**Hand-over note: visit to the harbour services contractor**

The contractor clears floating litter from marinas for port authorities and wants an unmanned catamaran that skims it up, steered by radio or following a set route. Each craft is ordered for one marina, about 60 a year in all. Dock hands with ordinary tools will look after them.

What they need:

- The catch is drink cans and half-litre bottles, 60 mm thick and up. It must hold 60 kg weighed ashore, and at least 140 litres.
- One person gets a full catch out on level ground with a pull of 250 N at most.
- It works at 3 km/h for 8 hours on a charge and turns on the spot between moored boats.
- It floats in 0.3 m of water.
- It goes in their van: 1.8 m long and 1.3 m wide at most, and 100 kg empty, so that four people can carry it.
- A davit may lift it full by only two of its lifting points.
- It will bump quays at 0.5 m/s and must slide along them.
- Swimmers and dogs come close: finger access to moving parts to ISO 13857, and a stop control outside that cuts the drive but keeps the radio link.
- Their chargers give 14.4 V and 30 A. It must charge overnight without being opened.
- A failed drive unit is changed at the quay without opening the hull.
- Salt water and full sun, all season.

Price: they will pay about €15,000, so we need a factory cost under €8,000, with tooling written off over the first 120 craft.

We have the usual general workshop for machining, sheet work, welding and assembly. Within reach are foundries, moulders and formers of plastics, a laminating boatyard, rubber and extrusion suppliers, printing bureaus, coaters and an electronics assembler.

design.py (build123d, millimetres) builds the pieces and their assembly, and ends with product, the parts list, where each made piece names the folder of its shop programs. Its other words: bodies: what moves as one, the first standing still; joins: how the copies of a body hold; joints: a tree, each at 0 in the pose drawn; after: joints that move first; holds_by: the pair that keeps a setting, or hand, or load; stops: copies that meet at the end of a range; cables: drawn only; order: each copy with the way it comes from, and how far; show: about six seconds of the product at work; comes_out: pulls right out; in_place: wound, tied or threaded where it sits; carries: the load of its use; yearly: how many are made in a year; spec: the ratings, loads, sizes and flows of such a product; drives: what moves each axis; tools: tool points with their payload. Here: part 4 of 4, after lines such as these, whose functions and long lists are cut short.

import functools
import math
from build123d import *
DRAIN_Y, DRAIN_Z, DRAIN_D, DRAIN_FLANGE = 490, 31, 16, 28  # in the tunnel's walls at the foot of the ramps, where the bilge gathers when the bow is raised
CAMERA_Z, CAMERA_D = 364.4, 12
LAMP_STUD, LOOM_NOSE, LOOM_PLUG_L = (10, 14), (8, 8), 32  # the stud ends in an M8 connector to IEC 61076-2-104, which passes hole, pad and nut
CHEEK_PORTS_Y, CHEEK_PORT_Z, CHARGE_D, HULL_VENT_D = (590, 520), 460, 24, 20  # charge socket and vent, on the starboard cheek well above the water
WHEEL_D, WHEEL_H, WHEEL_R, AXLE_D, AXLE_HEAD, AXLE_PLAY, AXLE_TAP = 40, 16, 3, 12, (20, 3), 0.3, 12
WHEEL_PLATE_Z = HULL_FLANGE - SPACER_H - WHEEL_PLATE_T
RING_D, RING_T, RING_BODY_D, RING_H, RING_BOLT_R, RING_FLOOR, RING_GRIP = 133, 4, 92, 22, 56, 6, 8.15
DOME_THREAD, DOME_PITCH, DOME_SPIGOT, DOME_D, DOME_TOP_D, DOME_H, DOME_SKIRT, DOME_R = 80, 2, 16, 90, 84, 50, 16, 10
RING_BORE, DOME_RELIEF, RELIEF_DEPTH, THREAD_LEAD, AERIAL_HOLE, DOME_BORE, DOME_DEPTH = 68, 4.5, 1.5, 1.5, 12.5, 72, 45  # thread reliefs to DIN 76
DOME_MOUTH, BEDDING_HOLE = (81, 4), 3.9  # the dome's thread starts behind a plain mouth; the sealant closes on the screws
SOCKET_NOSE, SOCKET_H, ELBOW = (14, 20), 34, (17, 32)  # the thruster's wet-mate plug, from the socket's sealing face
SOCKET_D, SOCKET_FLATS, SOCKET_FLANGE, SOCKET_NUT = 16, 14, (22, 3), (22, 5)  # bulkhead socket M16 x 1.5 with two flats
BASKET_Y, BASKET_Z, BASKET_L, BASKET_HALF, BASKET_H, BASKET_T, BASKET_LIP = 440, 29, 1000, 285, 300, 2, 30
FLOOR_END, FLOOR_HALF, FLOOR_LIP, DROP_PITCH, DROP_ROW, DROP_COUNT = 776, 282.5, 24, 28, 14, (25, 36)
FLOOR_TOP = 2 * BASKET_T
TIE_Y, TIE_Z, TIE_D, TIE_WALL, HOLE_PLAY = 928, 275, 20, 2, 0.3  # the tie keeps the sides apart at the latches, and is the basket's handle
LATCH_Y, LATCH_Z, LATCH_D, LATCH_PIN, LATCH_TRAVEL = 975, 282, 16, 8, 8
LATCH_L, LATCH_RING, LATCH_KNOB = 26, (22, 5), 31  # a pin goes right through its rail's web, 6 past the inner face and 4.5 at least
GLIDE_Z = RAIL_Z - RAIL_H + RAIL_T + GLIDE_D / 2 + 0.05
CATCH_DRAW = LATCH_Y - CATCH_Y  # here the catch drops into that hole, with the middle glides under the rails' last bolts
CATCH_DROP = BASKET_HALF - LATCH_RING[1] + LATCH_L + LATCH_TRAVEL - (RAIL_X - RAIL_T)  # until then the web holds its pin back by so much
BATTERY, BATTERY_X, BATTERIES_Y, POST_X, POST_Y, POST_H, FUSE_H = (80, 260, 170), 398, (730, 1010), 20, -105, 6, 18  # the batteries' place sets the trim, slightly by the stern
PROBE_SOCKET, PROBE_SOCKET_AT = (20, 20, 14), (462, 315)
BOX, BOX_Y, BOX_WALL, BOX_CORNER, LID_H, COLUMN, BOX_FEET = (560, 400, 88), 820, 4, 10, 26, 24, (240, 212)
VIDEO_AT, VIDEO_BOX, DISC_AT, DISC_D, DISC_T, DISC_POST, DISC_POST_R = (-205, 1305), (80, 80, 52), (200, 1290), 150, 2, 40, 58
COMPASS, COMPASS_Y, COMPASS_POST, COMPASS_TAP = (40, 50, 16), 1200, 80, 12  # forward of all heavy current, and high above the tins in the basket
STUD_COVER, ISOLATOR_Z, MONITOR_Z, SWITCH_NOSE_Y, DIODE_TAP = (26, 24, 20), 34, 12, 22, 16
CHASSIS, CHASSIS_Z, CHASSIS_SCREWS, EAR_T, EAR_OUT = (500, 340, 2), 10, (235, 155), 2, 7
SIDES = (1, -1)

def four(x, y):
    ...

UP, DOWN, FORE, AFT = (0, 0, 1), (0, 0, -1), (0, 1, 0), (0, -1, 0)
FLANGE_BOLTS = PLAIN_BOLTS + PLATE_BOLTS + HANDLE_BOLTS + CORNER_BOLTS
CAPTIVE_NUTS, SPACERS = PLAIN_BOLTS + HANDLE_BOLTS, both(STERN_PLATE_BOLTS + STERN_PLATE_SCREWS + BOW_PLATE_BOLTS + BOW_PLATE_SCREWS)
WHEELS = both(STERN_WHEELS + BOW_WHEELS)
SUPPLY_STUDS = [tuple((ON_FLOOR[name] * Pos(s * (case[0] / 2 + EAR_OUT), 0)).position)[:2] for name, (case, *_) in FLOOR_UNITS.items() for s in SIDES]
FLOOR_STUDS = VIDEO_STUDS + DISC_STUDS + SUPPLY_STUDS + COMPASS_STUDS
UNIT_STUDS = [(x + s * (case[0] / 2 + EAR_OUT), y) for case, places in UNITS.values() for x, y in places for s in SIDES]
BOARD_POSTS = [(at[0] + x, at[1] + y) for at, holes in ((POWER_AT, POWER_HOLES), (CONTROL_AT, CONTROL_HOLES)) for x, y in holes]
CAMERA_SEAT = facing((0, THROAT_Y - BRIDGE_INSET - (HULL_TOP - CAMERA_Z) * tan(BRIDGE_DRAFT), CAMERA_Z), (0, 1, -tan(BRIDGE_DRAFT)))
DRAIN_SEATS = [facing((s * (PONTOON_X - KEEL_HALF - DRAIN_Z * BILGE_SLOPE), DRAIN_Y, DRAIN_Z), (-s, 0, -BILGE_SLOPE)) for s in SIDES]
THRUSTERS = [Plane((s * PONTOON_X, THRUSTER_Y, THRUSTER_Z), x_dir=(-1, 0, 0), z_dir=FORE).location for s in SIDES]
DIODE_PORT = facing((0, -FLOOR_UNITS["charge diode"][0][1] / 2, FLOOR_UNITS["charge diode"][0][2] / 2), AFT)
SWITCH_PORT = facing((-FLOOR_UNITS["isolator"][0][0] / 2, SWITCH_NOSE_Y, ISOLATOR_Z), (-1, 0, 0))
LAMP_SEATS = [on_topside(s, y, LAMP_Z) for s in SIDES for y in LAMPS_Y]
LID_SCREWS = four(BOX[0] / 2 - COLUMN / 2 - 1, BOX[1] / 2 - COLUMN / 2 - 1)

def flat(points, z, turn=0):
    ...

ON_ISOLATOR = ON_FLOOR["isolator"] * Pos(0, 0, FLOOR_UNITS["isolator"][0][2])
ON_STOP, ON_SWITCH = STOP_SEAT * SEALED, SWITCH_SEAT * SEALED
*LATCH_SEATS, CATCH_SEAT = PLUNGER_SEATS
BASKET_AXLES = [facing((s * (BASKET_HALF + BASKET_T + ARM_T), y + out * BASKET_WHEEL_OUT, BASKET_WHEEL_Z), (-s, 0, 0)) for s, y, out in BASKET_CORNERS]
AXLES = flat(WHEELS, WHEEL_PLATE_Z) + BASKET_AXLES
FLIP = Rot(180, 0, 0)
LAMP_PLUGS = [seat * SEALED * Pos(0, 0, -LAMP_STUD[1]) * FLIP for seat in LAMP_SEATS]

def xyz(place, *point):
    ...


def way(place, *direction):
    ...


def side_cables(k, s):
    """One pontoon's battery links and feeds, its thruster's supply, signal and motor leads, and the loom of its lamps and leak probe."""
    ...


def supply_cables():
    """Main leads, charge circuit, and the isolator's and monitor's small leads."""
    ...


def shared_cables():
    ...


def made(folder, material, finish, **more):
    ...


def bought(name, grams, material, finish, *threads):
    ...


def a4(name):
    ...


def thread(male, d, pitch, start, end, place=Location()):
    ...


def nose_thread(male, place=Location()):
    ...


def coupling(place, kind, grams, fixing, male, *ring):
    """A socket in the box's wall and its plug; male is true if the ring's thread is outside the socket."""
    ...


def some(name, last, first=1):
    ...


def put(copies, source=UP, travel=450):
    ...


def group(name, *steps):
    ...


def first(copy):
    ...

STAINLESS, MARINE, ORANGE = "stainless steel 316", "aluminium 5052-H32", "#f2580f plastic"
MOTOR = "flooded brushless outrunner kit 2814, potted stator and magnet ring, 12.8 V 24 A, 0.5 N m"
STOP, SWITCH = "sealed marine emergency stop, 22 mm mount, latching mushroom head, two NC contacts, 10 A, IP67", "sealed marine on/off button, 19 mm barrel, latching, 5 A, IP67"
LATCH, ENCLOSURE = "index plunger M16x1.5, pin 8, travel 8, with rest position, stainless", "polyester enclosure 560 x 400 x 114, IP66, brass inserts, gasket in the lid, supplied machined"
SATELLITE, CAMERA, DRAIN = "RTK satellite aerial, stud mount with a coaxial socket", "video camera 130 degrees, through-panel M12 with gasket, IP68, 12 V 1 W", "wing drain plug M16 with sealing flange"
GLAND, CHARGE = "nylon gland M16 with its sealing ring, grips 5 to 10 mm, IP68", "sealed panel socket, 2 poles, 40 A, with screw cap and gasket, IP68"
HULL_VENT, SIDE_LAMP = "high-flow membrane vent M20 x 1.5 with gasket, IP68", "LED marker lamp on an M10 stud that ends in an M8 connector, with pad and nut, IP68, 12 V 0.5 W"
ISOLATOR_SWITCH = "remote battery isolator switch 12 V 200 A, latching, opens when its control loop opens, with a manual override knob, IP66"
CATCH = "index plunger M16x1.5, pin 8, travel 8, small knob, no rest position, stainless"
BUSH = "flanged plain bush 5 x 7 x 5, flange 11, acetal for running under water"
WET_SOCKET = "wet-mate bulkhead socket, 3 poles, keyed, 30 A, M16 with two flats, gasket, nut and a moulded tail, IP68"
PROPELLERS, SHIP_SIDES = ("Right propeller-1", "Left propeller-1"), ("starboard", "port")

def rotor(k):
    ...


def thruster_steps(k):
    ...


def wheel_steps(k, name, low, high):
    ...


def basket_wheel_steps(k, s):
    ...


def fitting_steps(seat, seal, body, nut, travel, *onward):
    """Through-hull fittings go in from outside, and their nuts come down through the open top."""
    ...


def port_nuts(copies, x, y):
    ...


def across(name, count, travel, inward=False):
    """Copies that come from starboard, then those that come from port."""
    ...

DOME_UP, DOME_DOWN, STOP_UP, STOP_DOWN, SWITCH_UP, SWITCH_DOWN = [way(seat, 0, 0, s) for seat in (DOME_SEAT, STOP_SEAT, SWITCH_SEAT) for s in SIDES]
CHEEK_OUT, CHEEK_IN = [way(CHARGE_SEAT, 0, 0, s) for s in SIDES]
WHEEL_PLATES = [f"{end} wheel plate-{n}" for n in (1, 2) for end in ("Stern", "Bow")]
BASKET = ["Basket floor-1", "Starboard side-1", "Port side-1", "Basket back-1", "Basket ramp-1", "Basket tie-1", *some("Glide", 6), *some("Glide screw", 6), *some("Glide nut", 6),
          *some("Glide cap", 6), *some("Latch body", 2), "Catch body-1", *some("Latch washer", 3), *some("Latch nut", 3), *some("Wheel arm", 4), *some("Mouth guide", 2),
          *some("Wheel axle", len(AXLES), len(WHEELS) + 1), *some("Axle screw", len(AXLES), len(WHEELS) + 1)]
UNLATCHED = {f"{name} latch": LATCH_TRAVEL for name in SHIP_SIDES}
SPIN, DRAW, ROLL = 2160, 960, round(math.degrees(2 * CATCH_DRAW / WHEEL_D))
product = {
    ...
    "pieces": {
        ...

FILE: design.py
        "Side lamp": bought(SIDE_LAMP, 22, "PC", "#6f747a plastic", thread(True, LAMP_STUD[0], 1, 0, -LAMP_STUD[1]), nose_thread(True, Pos(0, 0, -LAMP_STUD[1]) * FLIP)),
        "Loom plug": bought("sealed cable plug, M8, three poles, 3 A, IP67", 7, "PA6", "black plastic", nose_thread(False)),
        "Lamp pad": bought(SIDE_LAMP, 4, "rubber EPDM", "black rubber"),
        "Lamp nut": bought(SIDE_LAMP, 1, "PA6", "black plastic", thread(False, LAMP_STUD[0], 1, 0, 4)),

        "Ring bedding": bought("polyurethane marine sealant, from the cartridge", 30, "rubber", "black rubber"),
        "Dome ring": made("dome_ring", "ASA", "#b3201c plastic", threads=[thread(True, DOME_THREAD, DOME_PITCH, RING_H + DOME_RELIEF, RING_H + DOME_SPIGOT)]),
        "Dome": made("dome", "ASA", "white plastic", threads=[thread(False, DOME_THREAD, DOME_PITCH, DOME_MOUTH[1], DOME_SPIGOT + DOME_RELIEF)]),
        "Dome gasket": made("dome_gasket", "rubber EPDM", "black rubber"),
        "Satellite aerial": bought(SATELLITE, 110, "ASA", "dark grey plastic", thread(True, 12, 1, 0, -14)),
        "Aerial nut": bought(SATELLITE, 4, STAINLESS, "stainless steel", thread(False, 12, 1, 0, 4)),
        "Ring screw": a4("ISO7380 M4x20"), "Ring nut": a4("ISO10511 M4"),
        "Ring washer": bought("sealing washer 4.3 x 12 x 2, EPDM bonded to stainless", 0.8, "rubber EPDM", "black rubber"),  # its steel back lies under the nut
        "Guard gasket": made("guard_gasket", "rubber EPDM", "black rubber"),
        "Stop guard": made("stop_guard", "PA12", "light grey plastic"),
        "Stop guard screw": a4("TAPPING 2.9x13"),
        "Lead clip": bought("self-adhesive cable clip for 5 mm, base 20 x 20", 2, "PA6", "black plastic"),
        "Stop button body": bought(STOP, 14, "PA6", "yellow plastic", thread(True, 22, 1.5, -13, -0.5)),
        "Stop button head": bought(STOP, 14, "PA6", "red plastic"),
        "Stop button contacts": bought(STOP, 28, "PA6", "grey plastic"),
        "Stop button nut": bought(STOP, 4, "PA6", "grey plastic", thread(False, 22, 1.5, 0, 6)),
        "Power switch body": bought(SWITCH, 22, STAINLESS, "stainless steel", thread(True, 19, 1, 0, -16)),
        "Power switch button": bought(SWITCH, 4, STAINLESS, "stainless steel"),
        "Power switch seal": bought(SWITCH, 0.2, "rubber EPDM", "black rubber"),
        "Power switch nut": bought(SWITCH, 4, STAINLESS, "stainless steel", thread(False, 19, 1, 0, 3)),

        "Thruster base": made("thruster_base", "PA12", "black plastic"),
        "Nozzle": made("nozzle", "PA12", "black plastic"),
        "Nose cone": made("nose_cone", "PA12", "black plastic"),
        "Stator": bought(MOTOR, 55, "electrical steel and copper in epoxy", "dark green plastic"),
        "Magnet ring": bought(MOTOR, 45, "coated steel and magnets", "dark grey paint"),
        "Front bush": bought(BUSH, 0.2, "acetal (POM)", "#d8cfa8 plastic"),
        "Rear bush": bought(BUSH, 0.2, "acetal (POM)", "#d8cfa8 plastic"),
        "Rotor end": made("rotor_end", STAINLESS, "stainless steel"),
        "Thruster shaft": made("thruster_shaft", STAINLESS, "stainless steel"),
        "Shaft clip": a4("DIN6799 3.2"),
        "Shaft collar": made("shaft_collar", STAINLESS, "stainless steel"),
        "Right propeller": made("right_propeller", "PA12", "#1f5fb0 plastic"),
        "Left propeller": made("left_propeller", "PA12", "#1f5fb0 plastic"),
        "Set screw": a4("ISO4026 M3x4"), "Propeller screw": a4("ISO7380 M3x6"), "Arm screw": a4("ISO7380 M3x6"), "Nose screw": a4("TAPPING 2.9x13"),
        "Arm insert": a4("INSERT M3x4"), "Pad insert": a4("INSERT M3x4"), "Pad screw": a4("ISO4762 M3x8"),
        "Thruster mount": made("thruster_mount", STAINLESS, "stainless steel"),
        "Mount gasket": made("mount_gasket", "rubber EPDM", "black rubber"),
        "Backing plate": made("backing_plate", STAINLESS, "stainless steel"),
        "Mount washer": bought("sealing washer 6.4 x 16 x 2, EPDM bonded to stainless", 2, STAINLESS, "stainless steel"),  # its rubber face seals bolt and mount
        "Mount bolt": a4("ISO7380 M6x20"),  # with thread sealant
        "Hull socket": bought(WET_SOCKET, 45, STAINLESS, "stainless steel",
                              thread(True, SOCKET_D, 1.5, 0, 16), thread(True, SOCKET_NOSE[0], 1, 10 - SOCKET_NOSE[1], -SOCKET_NOSE[1])),
        "Hull socket seal": bought(WET_SOCKET, 0.3, "rubber EPDM", "black rubber"),
        "Hull socket nut": bought(WET_SOCKET, 8, STAINLESS, "stainless steel", thread(False, SOCKET_D, 1.5, 0, SOCKET_NUT[1])),
        "Thruster plug": bought("wet-mate elbow plug with a locking ring, 3 poles, keyed, 30 A, IP68", 15, "acetal (POM)", "black plastic",
                                thread(False, SOCKET_NOSE[0], 1, 10 - SOCKET_NOSE[1], -SOCKET_NOSE[1])),
        "Thruster guard": made("thruster_guard", STAINLESS, "stainless steel"),
        "Guard grille": made("guard_grille", STAINLESS, "stainless steel"),
        "Guard screw": a4("ISO7380 M4x8"),

        "Starboard rail": made("starboard_rail", MARINE, "aluminium"),
        "Port rail": made("port_rail", MARINE, "aluminium"),
        "Rail gasket": made("rail_gasket", "rubber EPDM", "black rubber"),
        "Rail bolt": bought("button head sealing screw M6 x 20 with an O-ring under the head, A4", 5, STAINLESS, "stainless steel", thread(True, 6, 1, 0, -20)),
        "Rail nut": a4("ISO7040 M6"), "Buffer screw": a4("ISO7380 M6x10"),
        "Stop buffer": bought("rubber stop buffer 20 x 15, tapped M6, stainless insert", 10, "rubber EPDM", "black rubber", thread(False, 6, 1, 0, 8)),
        "Basket floor": made("basket_floor", MARINE, "aluminium"),
        "Starboard side": made("starboard_side", MARINE, "aluminium"),
        "Port side": made("port_side", MARINE, "aluminium"),
        "Basket back": made("basket_back", MARINE, "aluminium"),
        "Basket ramp": made("basket_ramp", MARINE, "aluminium"),
        "Basket tie": made("basket_tie", "aluminium 6063-T6", "aluminium"),
        "Wheel arm": made("wheel_arm", MARINE, "aluminium"),
        "Mouth guide": made("mouth_guide", MARINE, "aluminium"),
        "Glide": made("glide", "acetal (POM)", "white plastic"),
        "Glide screw": a4("ISO4762 M6x20"), "Glide nut": a4("ISO7040 M6"), "Latch nut": a4("ISO4035 M16x1.5"),
        "Glide cap": bought("push-on protective cap for an M6 nut and its bolt's end", 4, "LDPE", "white plastic"),
        "Latch washer": bought("distance ring for an M16 plunger, 22 x 5, stainless", 7, STAINLESS, "stainless steel"),
        "Latch body": bought(LATCH, 35, STAINLESS, "stainless steel", thread(True, LATCH_D, 1.5, -1, -LATCH_L)),
        "Latch pin": bought(LATCH, 35, STAINLESS, "black plastic"),
        "Catch body": bought(CATCH, 35, STAINLESS, "stainless steel", thread(True, LATCH_D, 1.5, -1, -LATCH_L)),
        "Catch pin": bought(CATCH, 30, STAINLESS, "black plastic"),

        "Aft bulkhead": made("aft_bulkhead", "ASA", "light grey plastic"),
        "Fore bulkhead": made("fore_bulkhead", "ASA", "light grey plastic"),
        "Tray cradle": made("tray_cradle", "ASA", "light grey plastic"),
        "Fore cradle": made("fore_cradle", "ASA", "light grey plastic"),
        "Battery tray": made("battery_tray", "ASA", "light grey plastic"),
        "Stern foam": made("stern_foam", "foam", "#c9b287 plastic"),
        "Bow foam": made("bow_foam", "foam", "#c9b287 plastic"),
        "Bay foam": made("bay_foam", "foam", "#c9b287 plastic"),
        "Battery": bought("LiFePO4 battery 12.8 V 36 Ah, slim case, with protection board, balancing and thermistor", 4400, "ABS", "#22354f plastic",
                          *(thread(False, 6, 1, 0, -14, Pos(s * POST_X, POST_Y, BATTERY[2] + POST_H)) for s in SIDES)),
        "Battery strap": bought("webbing strap 25 mm with two flat hooks and a cam buckle", 45, "fabric", "black plastic"),
        "Battery chock": made("battery_chock", "foam", "#c9b287 plastic"),
        "Terminal fuse": bought("battery terminal fuse 40 A, with an insulating bush for its bolt", 25, "PBT-GF30", "red plastic"),
        "Plus bolt": a4("ISO7380 M6x30"), "Minus bolt": a4("ISO7380 M6x12"),
        "Terminal boot": bought("insulating boot for a battery terminal fuse", 6, "silicone", "red rubber"),
        "Leak probe": bought("bilge water probe, two stainless electrodes in a potted case", 8, "ABS", "black plastic"),
        "Probe socket": bought("M8 connector, three poles, in an adhesive base, IP67", 8, "ABS", "black plastic", nose_thread(True, Pos(0, 0, PROBE_SOCKET[2]))),
        "Drain plug": bought(DRAIN, 10, "PA6", "black plastic", thread(True, DRAIN_D, 1.5, 0, -14)),
        "Drain seal": bought(DRAIN, 0.7, "rubber EPDM", "black rubber"),
        "Drain nut": bought(DRAIN, 5, "PA6", "black plastic", thread(False, DRAIN_D, 1.5, 0, 8)),
        "Camera": bought(CAMERA, 30, STAINLESS, "black plastic", thread(True, CAMERA_D, 1, 0, -20)),
        "Camera seal": bought(CAMERA, 0.3, "rubber EPDM", "black rubber"),
        "Camera nut": bought(CAMERA, 3, STAINLESS, "stainless steel", thread(False, CAMERA_D, 1, 0, 4)),
        "Charge socket": bought(CHARGE, 35, "PA6", "black plastic", thread(True, CHARGE_D, 1.5, 0, -14)),
        "Charge seal": bought(CHARGE, 0.8, "rubber EPDM", "black rubber"),
        "Charge nut": bought(CHARGE, 3, "PA6", "black plastic", thread(False, CHARGE_D, 1.5, 0, 6)),
        "Hull vent": bought(HULL_VENT, 8, "PA6", "black plastic", thread(True, HULL_VENT_D, 1.5, 0, -13)),
        "Hull vent seal": bought(HULL_VENT, 0.7, "rubber EPDM", "black rubber"),
        "Hull vent nut": bought(HULL_VENT, 2, "PA6", "black plastic", thread(False, HULL_VENT_D, 1.5, 0, 6)),

        "Bay floor": made("bay_floor", MARINE, "dark grey paint"),
        "Box stud": a4("STUD M5x15"), "Floor stud": a4("STUD M4x10"), "Box washer": a4("ISO7089 M5"), "Box nut": a4("ISO7040 M5"), "Video nut": a4("ISO10511 M4"),
        "Video box": bought("video transmitter 5.8 GHz in an IP66 case, 12 V 4 W", 190, "PC", "light grey plastic"),
        "Isolator body": bought(ISOLATOR_SWITCH, 320, "PA6-GF30", "black plastic", nose_thread(True, SWITCH_PORT)),
        "Isolator knob": bought(ISOLATOR_SWITCH, 20, "PA6", "red plastic"), "Isolator nut": a4("ISO10511 M4"),
        "Switch plug": bought("sealed cable plug, M8, four poles, 3 A, IP67", 7, "PA6", "black plastic", nose_thread(False)),
        "Battery monitor": bought("battery monitor with a 100 A shunt, counts ampere hours in and out, isolated CAN, 1 mA at rest, IP65", 170, "PA6-GF30", "#1f5fb0 plastic"),
        "Control fuse": bought("covered fuse holder with a 3 A blade fuse", 25, "PA6-GF30", "black plastic"),
        "Compass": bought("three-axis compass, CAN, 5 V 0.2 W, in an IP67 case", 30, "ABS", "dark grey plastic"),
        "Compass post": bought("aluminium pillar 80 long, 8 across flats, tapped M4 at both ends", 11, "aluminium 6061-T6", "aluminium",
                               thread(False, 4, 0.7, 0, COMPASS_TAP), thread(False, 4, 0.7, COMPASS_POST, COMPASS_POST - COMPASS_TAP)),
        "Compass screw": a4("ISO7380 M4x8"),
        "Aerial post": bought("nickel-plated brass pillar 40 long, tapped M4 right through", 10, "brass C360", "nickel", thread(False, 4, 0.7, 0, DISC_POST)),
        "Ground plane": made("ground_plane", MARINE, "aluminium"),
        "Ground plane screw": a4("ISO7380 M4x8"),
        "Data aerial": bought("4G puck aerial, adhesive mount", 60, "ASA", "black plastic"),
        "Control box": bought(ENCLOSURE, 3000, "PBT-GF30", "#b9bab2 plastic",
                              *(thread(False, 6, 1, 0, -16, p) for p in flat(LID_SCREWS, BOX[2])), *(thread(False, 5, 0.8, 0, -7.5, p) for p in flat(four(*CHASSIS_SCREWS), CHASSIS_Z))),
        "Box lid": bought(ENCLOSURE, 1800, "PBT-GF30", "#b9bab2 plastic"),
        "Lid screw": a4("ISO4762 M6x30"),
        "Chassis": made("chassis", MARINE, "aluminium"),
        "Chassis screw": a4("ISO7380 M5x8"), "Unit stud": a4("STUD M4x12"), "Unit nut": a4("ISO10511 M4"), "Board post": a4("STANDOFF M3x12"), "Board screw": a4("ISO7380 M3x6"),
        "Contactor": bought("sealed DC contactor 100 A, coil 12 V 0.45 A", 190, "PA6-GF30", "black plastic"),
        "Motor driver": bought("reversible sensorless brushless speed controller 7 to 26 V, 30 A", 70, "aluminium 6061-T6", "#1f5fb0 paint"),
        "Autopilot": bought("autopilot with inertial sensor, RTK receiver and two CAN ports, 5 V 3 W", 90, "ABS", "dark grey plastic"),
        "Router": bought("4G router 9 to 30 V, 5 W", 130, "aluminium 6061-T6", "grey paint"),
        "Receiver": bought("radio control receiver 2.4 GHz, 5 V 0.5 W", 20, "ABS", "black plastic"),
        "Charge fuse": bought("covered fuse holder with a 35 A bolt-down fuse", 70, "PA6-GF30", "black plastic"),
        "Charge diode": bought("ideal diode 12 V 50 A with a through terminal for the return, in an IP66 case with an M20 entry", 90, "aluminium 6061-T6", "grey paint",
                               thread(False, 20, 1.5, 0, -DIODE_TAP, DIODE_PORT)),
        "Service fuse": bought("covered fuse holder with a 7.5 A blade fuse", 25, "PA6-GF30", "black plastic"),
        "Power board": made("power_board", "FR4", "green"),
        "Control board": made("control_board", "FR4", "green"),
        "Power gland": bought(GLAND, 7, "PA6", "black plastic", thread(True, 16, 1.5, 0, -8)),
        "Signal gland": bought("nylon gland M12 with its sealing ring, grips 3 to 5 mm, IP68", 4, "PA6", "black plastic", thread(True, 12, 1.5, 0, -8)),
        "Breather": bought("membrane vent plug M12 x 1.5, IP68", 3, "PA6", "light grey plastic", thread(True, 12, 1.5, 0, -8)),
        "Power port nut": bought("gland locknut M20 x 1.5, nickel-plated brass", 10, "brass C360", "nickel", thread(False, 20, 1.5, 0, 5)),
        "Large port nut": bought("gland locknut M16 x 1.5, nickel-plated brass", 6, "brass C360", "nickel", thread(False, 16, 1.5, 0, 4)),
        "Small port nut": bought("gland locknut M12 x 1.5, nickel-plated brass", 4, "brass C360", "nickel", thread(False, 12, 1.5, 0, 4)),
        # no plug fits the socket of another kind of lead
        **coupling("Deck", "M12, four poles, A-coded, 4 A", 19, 16, False, 12, 1, 12, 3),
        **coupling("Side", "M12, three poles, B-coded, 4 A", 19, 16, False, 12, 1, 12, 3),
        **coupling("Bus", "M12, eight poles, A-coded, 2 A", 19, 16, False, 12, 1, 12, 3),
        **coupling("Motor", "three poles, keyed, 40 A", 35, 20, True, 20, 1, 14, 4),
        **coupling("Charge lead", "two poles, keyed, 40 A", 35, 20, True, 20, 1, 14, 4),
        **coupling("Aerial", "coaxial, 50 ohm", 12, 12, True, 11, 0.9, 12, 5),
    },
    "bodies": {"craft": ["Hull-1"], **{f"{name} rotor": rotor(k) for k, name in enumerate(SHIP_SIDES)}, "basket": BASKET,
               **{f"{name} latch pin": [f"Latch pin-{k + 1}"] for k, name in enumerate(SHIP_SIDES)},
               **{f"wheel {k + 1}": [f"Guide wheel-{k + 1}"] for k in range(len(AXLES))}, "catch pin": ["Catch pin-1"], "stop head": ["Stop button head-1"], "switch button": ["Power switch button-1"],
               "isolator knob": ["Isolator knob-1"]},
    "joins": [
        # methacrylate on the mouldings and backing plates, elastic polyurethane under the floor plate and the foam; seal, clips, probe sockets, data aerial and bedding stick by themselves
        *(["Hull-1", copy, "glue"] for copy in ("Coaming-1", *some("Aft bulkhead", 2), *some("Fore bulkhead", 2), *some("Tray cradle", 4), *some("Fore cradle", 2), *some("Backing plate", 2),
                                                *some("Drain nut", 2), *some("Captive nut", len(CAPTIVE_NUTS)), "Bay floor-1", "Bay foam-1")),
        *(["Coaming-1", copy, "glue"] for copy in some("Seal stop", len(FLANGE_BOLTS))),
        ["Fender-1", "Deck-1", "glue"],  # primed, and bedded in elastic adhesive for its whole length
        *([WHEEL_PLATES[k // 4], f"Plate spacer-{k + 1}", "weld"] for k in range(len(SPACERS))),
        *([f"Probe socket-{n}", f"Aft bulkhead-{n}", "glue"] for n in (1, 2)),
        *([f"Leak probe-{k + 1}", f"Tray cradle-{2 * k + 1}", "glue"] for k in range(2)),
        *([f"{name}-{k + 1}", f"Battery tray-{k // each + 1}", "glue"] for name, each in (("Tray cradle", 2), ("Fore cradle", 1), ("Battery chock", 3)) for k in range(2 * each)),
        *([f"{foam}-{n}", f"{wall}-{n}", "glue"] for foam, wall in (("Stern foam", "Aft bulkhead"), ("Bow foam", "Fore bulkhead")) for n in (1, 2)),
        ["Deck seal-1", "Coaming-1", "glue"], ["Lead clip-1", "Deck-1", "glue"], ["Lead clip-2", "Deck-1", "glue"], ["Data aerial-1", "Ground plane-1", "glue"],
        ["Ring bedding-1", "Deck-1", "glue"], ["Ring bedding-1", "Dome ring-1", "glue"],
        *([f"Battery strap-{k + 1}", other, "tie"] for k in range(4) for other in (f"Battery-{k + 1}", f"Battery tray-{k // 2 + 1}")),  # drawn tight by a cam buckle
        *([f"{cap}-{n}", f"{on}-{n}", "press"] for cap, on, count in (("Terminal boot", "Terminal fuse", 4), ("Glide cap", "Glide nut", 6)) for n in range(1, count + 1)),
        *([f"{a}-{n}", f"{b}-{n}", how] for n in (1, 2) for a, b, how in (
            ("Stator", "Thruster base", "glue"), ("Front bush", "Thruster base", "press"), ("Rear bush", "Thruster base", "press"),
            ("Magnet ring", "Rotor end", "glue"), ("Thruster shaft", "Rotor end", "press"), ("Guard grille", "Thruster guard", "weld"))),
        *([f"{a}-{k + 1}", f"{b}-{k // 4 + 1}", "press"] for a, b in (("Pad insert", "Nozzle"), ("Arm insert", "Thruster base")) for k in range(8)),  # knurled and melted in
        # self-clinching: the sheet flows into an undercut
        *([stud, "Bay floor-1", "press"] for stud in some("Box stud", 4) + some("Floor stud", len(FLOOR_STUDS))),
        *([stud, "Chassis-1", "press"] for stud in some("Unit stud", len(UNIT_STUDS)) + some("Board post", len(BOARD_POSTS))),
        # TIG stitch welds
        *([side, other, "weld"] for side in ("Starboard side-1", "Port side-1") for other in ("Basket floor-1", "Basket back-1", "Basket ramp-1", "Basket tie-1")),
        ["Basket back-1", "Basket floor-1", "weld"], ["Basket ramp-1", "Basket floor-1", "weld"],
        *([side, f"Wheel arm-{2 * k + n}", "weld"] for k, side in enumerate(("Starboard side-1", "Port side-1")) for n in (1, 2)),
        ["Starboard side-1", "Mouth guide-1", "weld"], ["Port side-1", "Mouth guide-2", "weld"],
    ],
    "joints": [
        *({"name": f"{name} propeller", "type": "hinge", "on": "craft", "moves": f"{name} rotor", "at": list(xyz(THRUSTERS[k], 0, 0, 0)), "axis": list(FORE)} for k, name in enumerate(SHIP_SIDES)),
        {"name": "basket", "type": "slide", "on": "craft", "moves": "basket", "at": [0, BASKET_Y + BASKET_L / 2, GLIDE_Z], "axis": list(FORE), "range": [0, DRAW], "comes_out": True,
         "after": UNLATCHED, "holds_by": ["Latch pin-1", "Starboard rail-1"]},
        *({"name": f"{name} latch", "type": "slide", "on": "basket", "moves": f"{name} latch pin", "at": list(xyz(LATCH_SEATS[k], 0, 0, 0)), "axis": way(LATCH_SEATS[k], 0, 0, 1),
           "range": [0, LATCH_TRAVEL]} for k, name in enumerate(SHIP_SIDES)),  # a quarter turn of the knob keeps the pin back
        # its spring keeps the catch on the port rail's web and drops it into the hole at the mouth; it is pulled to take the basket right out, or to stow it
        {"name": "catch", "type": "slide", "on": "basket", "moves": "catch pin", "at": list(xyz(CATCH_SEAT, 0, 0, 0)), "axis": way(CATCH_SEAT, 0, 0, 1),
         "range": [-CATCH_DROP, LATCH_TRAVEL - CATCH_DROP], "after": {**UNLATCHED, "basket": CATCH_DRAW}},
        *({"name": f"basket wheel {k + 1}", "type": "hinge", "on": "basket", "moves": f"wheel {len(WHEELS) + k + 1}", "at": list(xyz(seat, 0, 0, -WHEEL_H / 2)), "axis": [-1, 0, 0]}
          for k, seat in enumerate(BASKET_AXLES)),
        *({"name": f"guide wheel {k + 1}", "type": "hinge", "on": "craft", "moves": f"wheel {k + 1}", "at": [x, y, WHEEL_PLATE_Z - WHEEL_H / 2], "axis": list(UP)} for k, (x, y) in enumerate(WHEELS)),
        {"name": "stop button", "type": "slide", "on": "craft", "moves": "stop head", "at": list(xyz(ON_STOP, 0, 0, 39)), "axis": STOP_DOWN, "range": [0, 5]},  # a twist lets it go
        {"name": "power switch", "type": "slide", "on": "craft", "moves": "switch button", "at": list(xyz(ON_SWITCH, 0, 0, 2)), "axis": SWITCH_DOWN, "range": [0, 2.5]},
        {"name": "isolator", "type": "hinge", "on": "craft", "moves": "isolator knob", "at": list(xyz(ON_ISOLATOR, 0, 0, 0)), "axis": list(UP), "range": [0, 90],
         "holds_by": ["Isolator knob-1", "Isolator body-1"]},  # the override, for work with the deck off; it clicks in at both ends
    ],
    "stops": [{"joint": "basket", "at": 0, "between": ["Glide-1", "Stop buffer-1"]}],
    # direct drive, 3500 rpm; pitch 90 gives about 5.2 kgf ahead at 0.5 N m in open water, and about 4 inside the guard
    "drives": [{"joint": f"{name} propeller", "by": [f"Stator-{k + 1}", f"Magnet ring-{k + 1}"], "rated": 0.5, "peak": 0.6, "speed": 21000, "brake": False} for k, name in enumerate(SHIP_SIDES)],
    # 60 kg is the catch weighed ashore: afloat, litter that floated in is borne by the water and not by the pontoons
    "tools": [{"on": "Basket floor-1", "at": [0, BASKET_Y + FLOOR_END / 2, BASKET_Z + FLOOR_TOP], "payload_kg": 60}],
    "carries": [{"on": ["Basket floor-1"], "newtons": 590}],
    # Rails
    #   battery   12.8 V, 144 Ah, 52 A at most: four batteries in parallel, a 40 A fuse on each, 10 mm2 feeds to the isolator (+) and the monitor's shunt (-),
    #             and 16 mm2 side by side from there to the contactor and the power board; with the isolator open, the box and all that it feeds are dead
    #   control   12.8 V, 15 mA and a 2 A pulse: the isolator's battery stud, a 3 A fuse, then the isolator's actuator and the monitor's supply and voltage input
    #   charge    14.4 V, 30 A, 5 h: socket on the deck, two-core 4 mm2 lead, ideal diode and 35 A fuse to the isolator's battery stud, and back through the shunt;
    #             the craft charges while it is switched off, and the socket's pins are dead
    #   drive     12.8 V, 48 A: contactor to the power board, then a 30 A fuse and 4 mm2 leads to each motor driver
    #   service   12.8 V, 2.7 A: 90 mm of 4 mm2 from the contactor's supply stud to a 7.5 A fuse, 1 mm2 on to the control board and its 4 A fuse; behind that each lead
    #             has a resettable fuse of its own: 0.2 A for each side loom, 0.75 A for video box and camera, 1.1 A for the router and for the stop circuit
    #   logic     5 V, 1 A: converter on the control board; feeds autopilot, compass, receiver and the watchdog
    # Consumers and inputs
    #   isolator: the deck's on/off button closes its control loop, by a two-core lead and the switch plug; off, a broken lead or an unplugged deck opens it,
    #             whatever box and contactor do, so the closed craft is made dead from outside
    #   each stator: its motor driver (30 A, back-EMF sensing, no encoder or brake), by motor plug, orange 3 x 4 mm2 lead, hull socket and wet-mate plug
    #   each motor driver: pulses from the autopilot, by the white lead
    #   contactor coil (0.45 A): service rail, stop button (NC) and the watchdog's transistor, by the blue lead; the button cuts both drives and leaves the links alive;
    #             once it is released, the watchdog waits for the autopilot to arm again
    #   stop button: its two contacts in series, by deck plug and four-core lead to the control board
    #   battery monitor: volts, amperes and charge left to the autopilot, which turns for home on that reserve; compass: heading; each by a violet CAN lead and bus plug
    #   lamps and leak probe of each pontoon: loom plugs, side plug and three-core lead to the control board; a wet probe pulls an input of the autopilot low, which warns the operator
    #   satellite aerial: coaxial lead and plug to the autopilot; data aerial: coaxial lead to the router; camera: three-core lead to the video box;
    #             leads that pass a gland or a backing plate get their lugs and plugs after threading
    "cables": [cable for k, s in enumerate(SIDES) for cable in side_cables(k, s)] + supply_cables() + shared_cables(),
    "order": [
        first("Hull-1"),
        put(some("Backing plate", 2)), put(some("Captive nut", len(CAPTIVE_NUTS)), DOWN),
        put(some("Hull socket seal", 2), DOWN), put(some("Hull socket", 2), DOWN), put(some("Hull socket nut", 2)),  # tail first, with the key aft
        *(step for n, seat in enumerate(DRAIN_SEATS, 1) for step in fitting_steps(seat, f"Drain seal-{n}", f"Drain plug-{n}", f"Drain nut-{n}", 40, [0, -600, 0])),
        *(step for n, seat in enumerate(LAMP_SEATS, 1) for step in fitting_steps(seat, f"Lamp pad-{n}", f"Side lamp-{n}", f"Lamp nut-{n}", 30, [0, 0, -450])),
        *({"put": [f"Loom plug-{n}"], "path": [way(seat, 0, 0, 10), [0, 0, 450]]} for n, seat in enumerate(LAMP_PLUGS, 1)),
        *fitting_steps(CAMERA_SEAT, "Camera seal-1", "Camera-1", "Camera nut-1", 250),
        put(some("Aft bulkhead", 2) + some("Fore bulkhead", 2) + some("Tray cradle", 4) + some("Fore cradle", 2)), put(some("Leak probe", 2)),
        put(some("Probe socket", 2), FORE, 30), put(some("Loom plug", 6, 5), FORE, 30),
        put(some("Battery tray", 2) + some("Stern foam", 2) + some("Bow foam", 2) + ["Bay foam-1"]),
        group("bay floor", first("Bay floor-1"), put(some("Box stud", 4) + some("Floor stud", len(FLOOR_STUDS)), DOWN, 30)), put("@bay floor"),
        put(some("Rail gasket", 2) + some("Mount gasket", 2), DOWN),
        group("starboard rail", first("Starboard rail-1"), put("Stop buffer-1", (-1, 0, 0), 60), put("Buffer screw-1", (1, 0, 0), 30)), put("@starboard rail", DOWN),
        group("port rail", first("Port rail-1"), put("Stop buffer-2", (1, 0, 0), 60), put("Buffer screw-2", (-1, 0, 0), 30)), put("@port rail", DOWN),
        put(some("Rail bolt", 10), DOWN), put(some("Rail nut", 10)),
        *thruster_steps(0), *thruster_steps(1), *across("Guard screw", 12, 60),
        put(some("Battery chock", 6)), put(some("Battery", 4)), {"put": some("Battery strap", 4), "in_place": "tied"},  # hooked into the tray's ears and buckled
        put(some("Terminal fuse", 4)), put(some("Plus bolt", 4) + some("Minus bolt", 4)), put(some("Terminal boot", 4)),
        put("Coaming-1", UP, 100),
        *wheel_steps(0, "starboard quarter", 1, 3), *wheel_steps(1, "starboard bow", 4, 5), *wheel_steps(2, "port quarter", 6, 8), *wheel_steps(3, "port bow", 9, 10),
        put(some("Seal stop", len(FLANGE_BOLTS)), UP, 60),  # centred on a pin while their glue sets
        {"put": ["Deck seal-1"], "in_place": "wound"},  # stuck on from the roll, its ends bonded
        group("control box", first("Control box-1"),
              put([*some("Power gland", 2), *some("Motor socket", 2), "Bus socket-1", "Deck socket-1", "Aerial socket-1", "Breather-1"], AFT, 50),
              put([*some("Signal gland", 2), "Bus socket-2"], FORE, 50), *across("Side socket", 2, 50),
              port_nuts(some("Power port nut", 2) + some("Large port nut", 4) + some("Small port nut", 2), 0, 18), port_nuts([*some("Small port nut", 4, 3), "Large port nut-5"], 0, -18),
              port_nuts(["Large port nut-6"], -18, 0), port_nuts(["Large port nut-7"], 18, 0),
              group("chassis", first("Chassis-1"), put(some("Unit stud", len(UNIT_STUDS)) + some("Board post", len(BOARD_POSTS)), DOWN, 30),
                    put(["Contactor-1", *some("Motor driver", 2), "Autopilot-1", "Router-1", "Receiver-1", "Service fuse-1"], UP, 120),
                    put(some("Unit nut", len(UNIT_STUDS)), UP, 120), put("Power board-1, Control board-1", UP, 120), put(some("Board screw", len(BOARD_POSTS)), UP, 120)),
              put("@chassis", UP, 120), put(some("Chassis screw", 4), UP, 120)),
        put("@control box", UP, 200), put(some("Box washer", 4), UP, 200), put(some("Box nut", 4), UP, 200),
        put(["Video box-1", *some("Aerial post", 3)], UP, 200), put([*some("Video nut", 2), "Ground plane-1"], UP, 200), put([*some("Ground plane screw", 3), "Data aerial-1"], UP, 200),
        put(some("Compass post", 2), UP, 200), put("Compass-1", UP, 200), put(some("Compass screw", 2), UP, 200),
        put("Isolator body-1, Isolator knob-1", UP, 200), put("Battery monitor-1, Charge diode-1, Charge fuse-1, Control fuse-1", UP, 200), put(some("Isolator nut", len(SUPPLY_STUDS)), UP, 200),
        put("Charge lead socket-1", (1, 0, 0), 30),
        put("Box lid-1", UP, 100), put(some("Lid screw", 4), UP, 100),
        put([*some("Motor plug", 2), "Bus plug-1", "Deck plug-1", "Aerial plug-1"], AFT, 30), put("Bus plug-2", FORE, 30), *across("Side plug", 2, 30),
        put("Charge lead plug-1", (1, 0, 0), 30), put("Switch plug-1", (-1, 0, 0), 30),
        group("deck", first("Deck-1"), {"put": ["Ring bedding-1"], "in_place": "poured"},  # laid with a cartridge gun
              {"put": ["Fender-1"], "in_place": "wound"},  # tapped on along the edge
              put("Guard gasket-1, Power switch seal-1", UP, 100), put("Stop guard-1", UP, 100), put([*some("Stop guard screw", 3), *some("Lead clip", 2)], STOP_DOWN, 120),
              group("aerial", first("Dome ring-1"), put("Satellite aerial-1", DOME_UP, 60), put("Aerial nut-1", DOME_DOWN, 30)), put("@aerial", DOME_UP, 80),
              put(some("Ring screw", 4), DOME_UP, 80), put(some("Ring washer", 4), DOME_DOWN, 110), put(some("Ring nut", 4), DOME_DOWN, 110),
              put("Dome gasket-1", DOME_UP, 80), put("Dome-1", DOME_UP, 80),
              put("Stop button body-1, Stop button head-1", STOP_UP, 100), put("Power switch body-1, Power switch button-1", SWITCH_UP, 120),
              put("Stop button nut-1", STOP_DOWN, 110), put("Power switch nut-1", SWITCH_DOWN, 110), put("Stop button contacts-1", STOP_DOWN, 100),
              put("Charge seal-1, Hull vent seal-1", CHEEK_OUT, 120), put("Charge socket-1, Hull vent-1", CHEEK_OUT, 120), put("Charge nut-1, Hull vent nut-1", CHEEK_IN, 150)),
        put("@deck", UP, 150), *(put([f"Handle-{n}", *some("Handle sleeve", 2 * n, 2 * n - 1), *some("Handle cap", 2 * n, 2 * n - 1)], UP, 150) for n in range(1, 5)),
        put(some("Flange bolt", 7) + some("Handle bolt", 6) + some("Plate bolt", 6) + some("Corner bolt", 2), UP, 150),

        group("basket", first("Basket floor-1"), put("Basket back-1, Basket ramp-1"), put("Starboard side-1", (1, 0, 0), 60), put("Port side-1", (-1, 0, 0), 60), put("Basket tie-1", (1, 0, 0), 620),
              *across("Wheel arm", 4, 30), *across("Mouth guide", 2, 30), *(step for k, s in enumerate(SIDES) for step in basket_wheel_steps(k, s)),
              *across("Glide", 6, 40), *across("Glide screw", 6, 60), *across("Glide nut", 6, 60, True), *across("Glide cap", 6, 60, True),
              put("Latch washer-3", (1, 0, 0), 60), put("Catch body-1, Catch pin-1", (1, 0, 0), 80), put("Latch nut-3", (-1, 0, 0), 40)),
        put("@basket", FORE, 1300), put(some("Latch washer", 2) + some("Latch nut", 2), FORE, 250),
        put("Latch body-1, Latch pin-1", (-1, 0, 0), 80), put("Latch body-2, Latch pin-2", (1, 0, 0), 80),
    ],
    "show": [
        {"move": {"starboard propeller": SPIN, "port propeller": -SPIN}, "seconds": 1.5, "steady": True},
        {"move": {"starboard propeller": 2 * SPIN, "port propeller": 0, **{f"guide wheel {k + 1}": 360 for k in range(len(WHEELS))}}, "seconds": 1.2, "steady": True},
        {"move": UNLATCHED, "seconds": 0.3},
        {"move": {"basket": CATCH_DRAW, **{f"basket wheel {k + 1}": ROLL for k in range(len(BASKET_AXLES))}}, "seconds": 1.3},
        {"move": {"catch": -CATCH_DROP}, "seconds": 0.2}, {"move": {"catch": 0}, "seconds": 0.3},
        {"move": {"basket": 0, **{f"basket wheel {k + 1}": 0 for k in range(len(BASKET_AXLES))}}, "seconds": 1.2},
        {"move": {"starboard latch": 0, "port latch": 0}, "seconds": 0.3},
    ],
    # craft and catch may hang on two handles, so an end cap takes a quarter of 132 kg; a hand draws the basket by its tie
    "spec": {"size": [1157, 1628, None], "grams": 72000, "volts": 12.8, "run_hours": 8,
             "loads": [{"on": "Handle cap-2", "newtons": 325, "way": list(UP)}, {"on": "Basket tie-1", "newtons": 250, "way": list(FORE), "at": [0, BASKET_Y + TIE_Y, BASKET_Z + TIE_Z]}]},
}
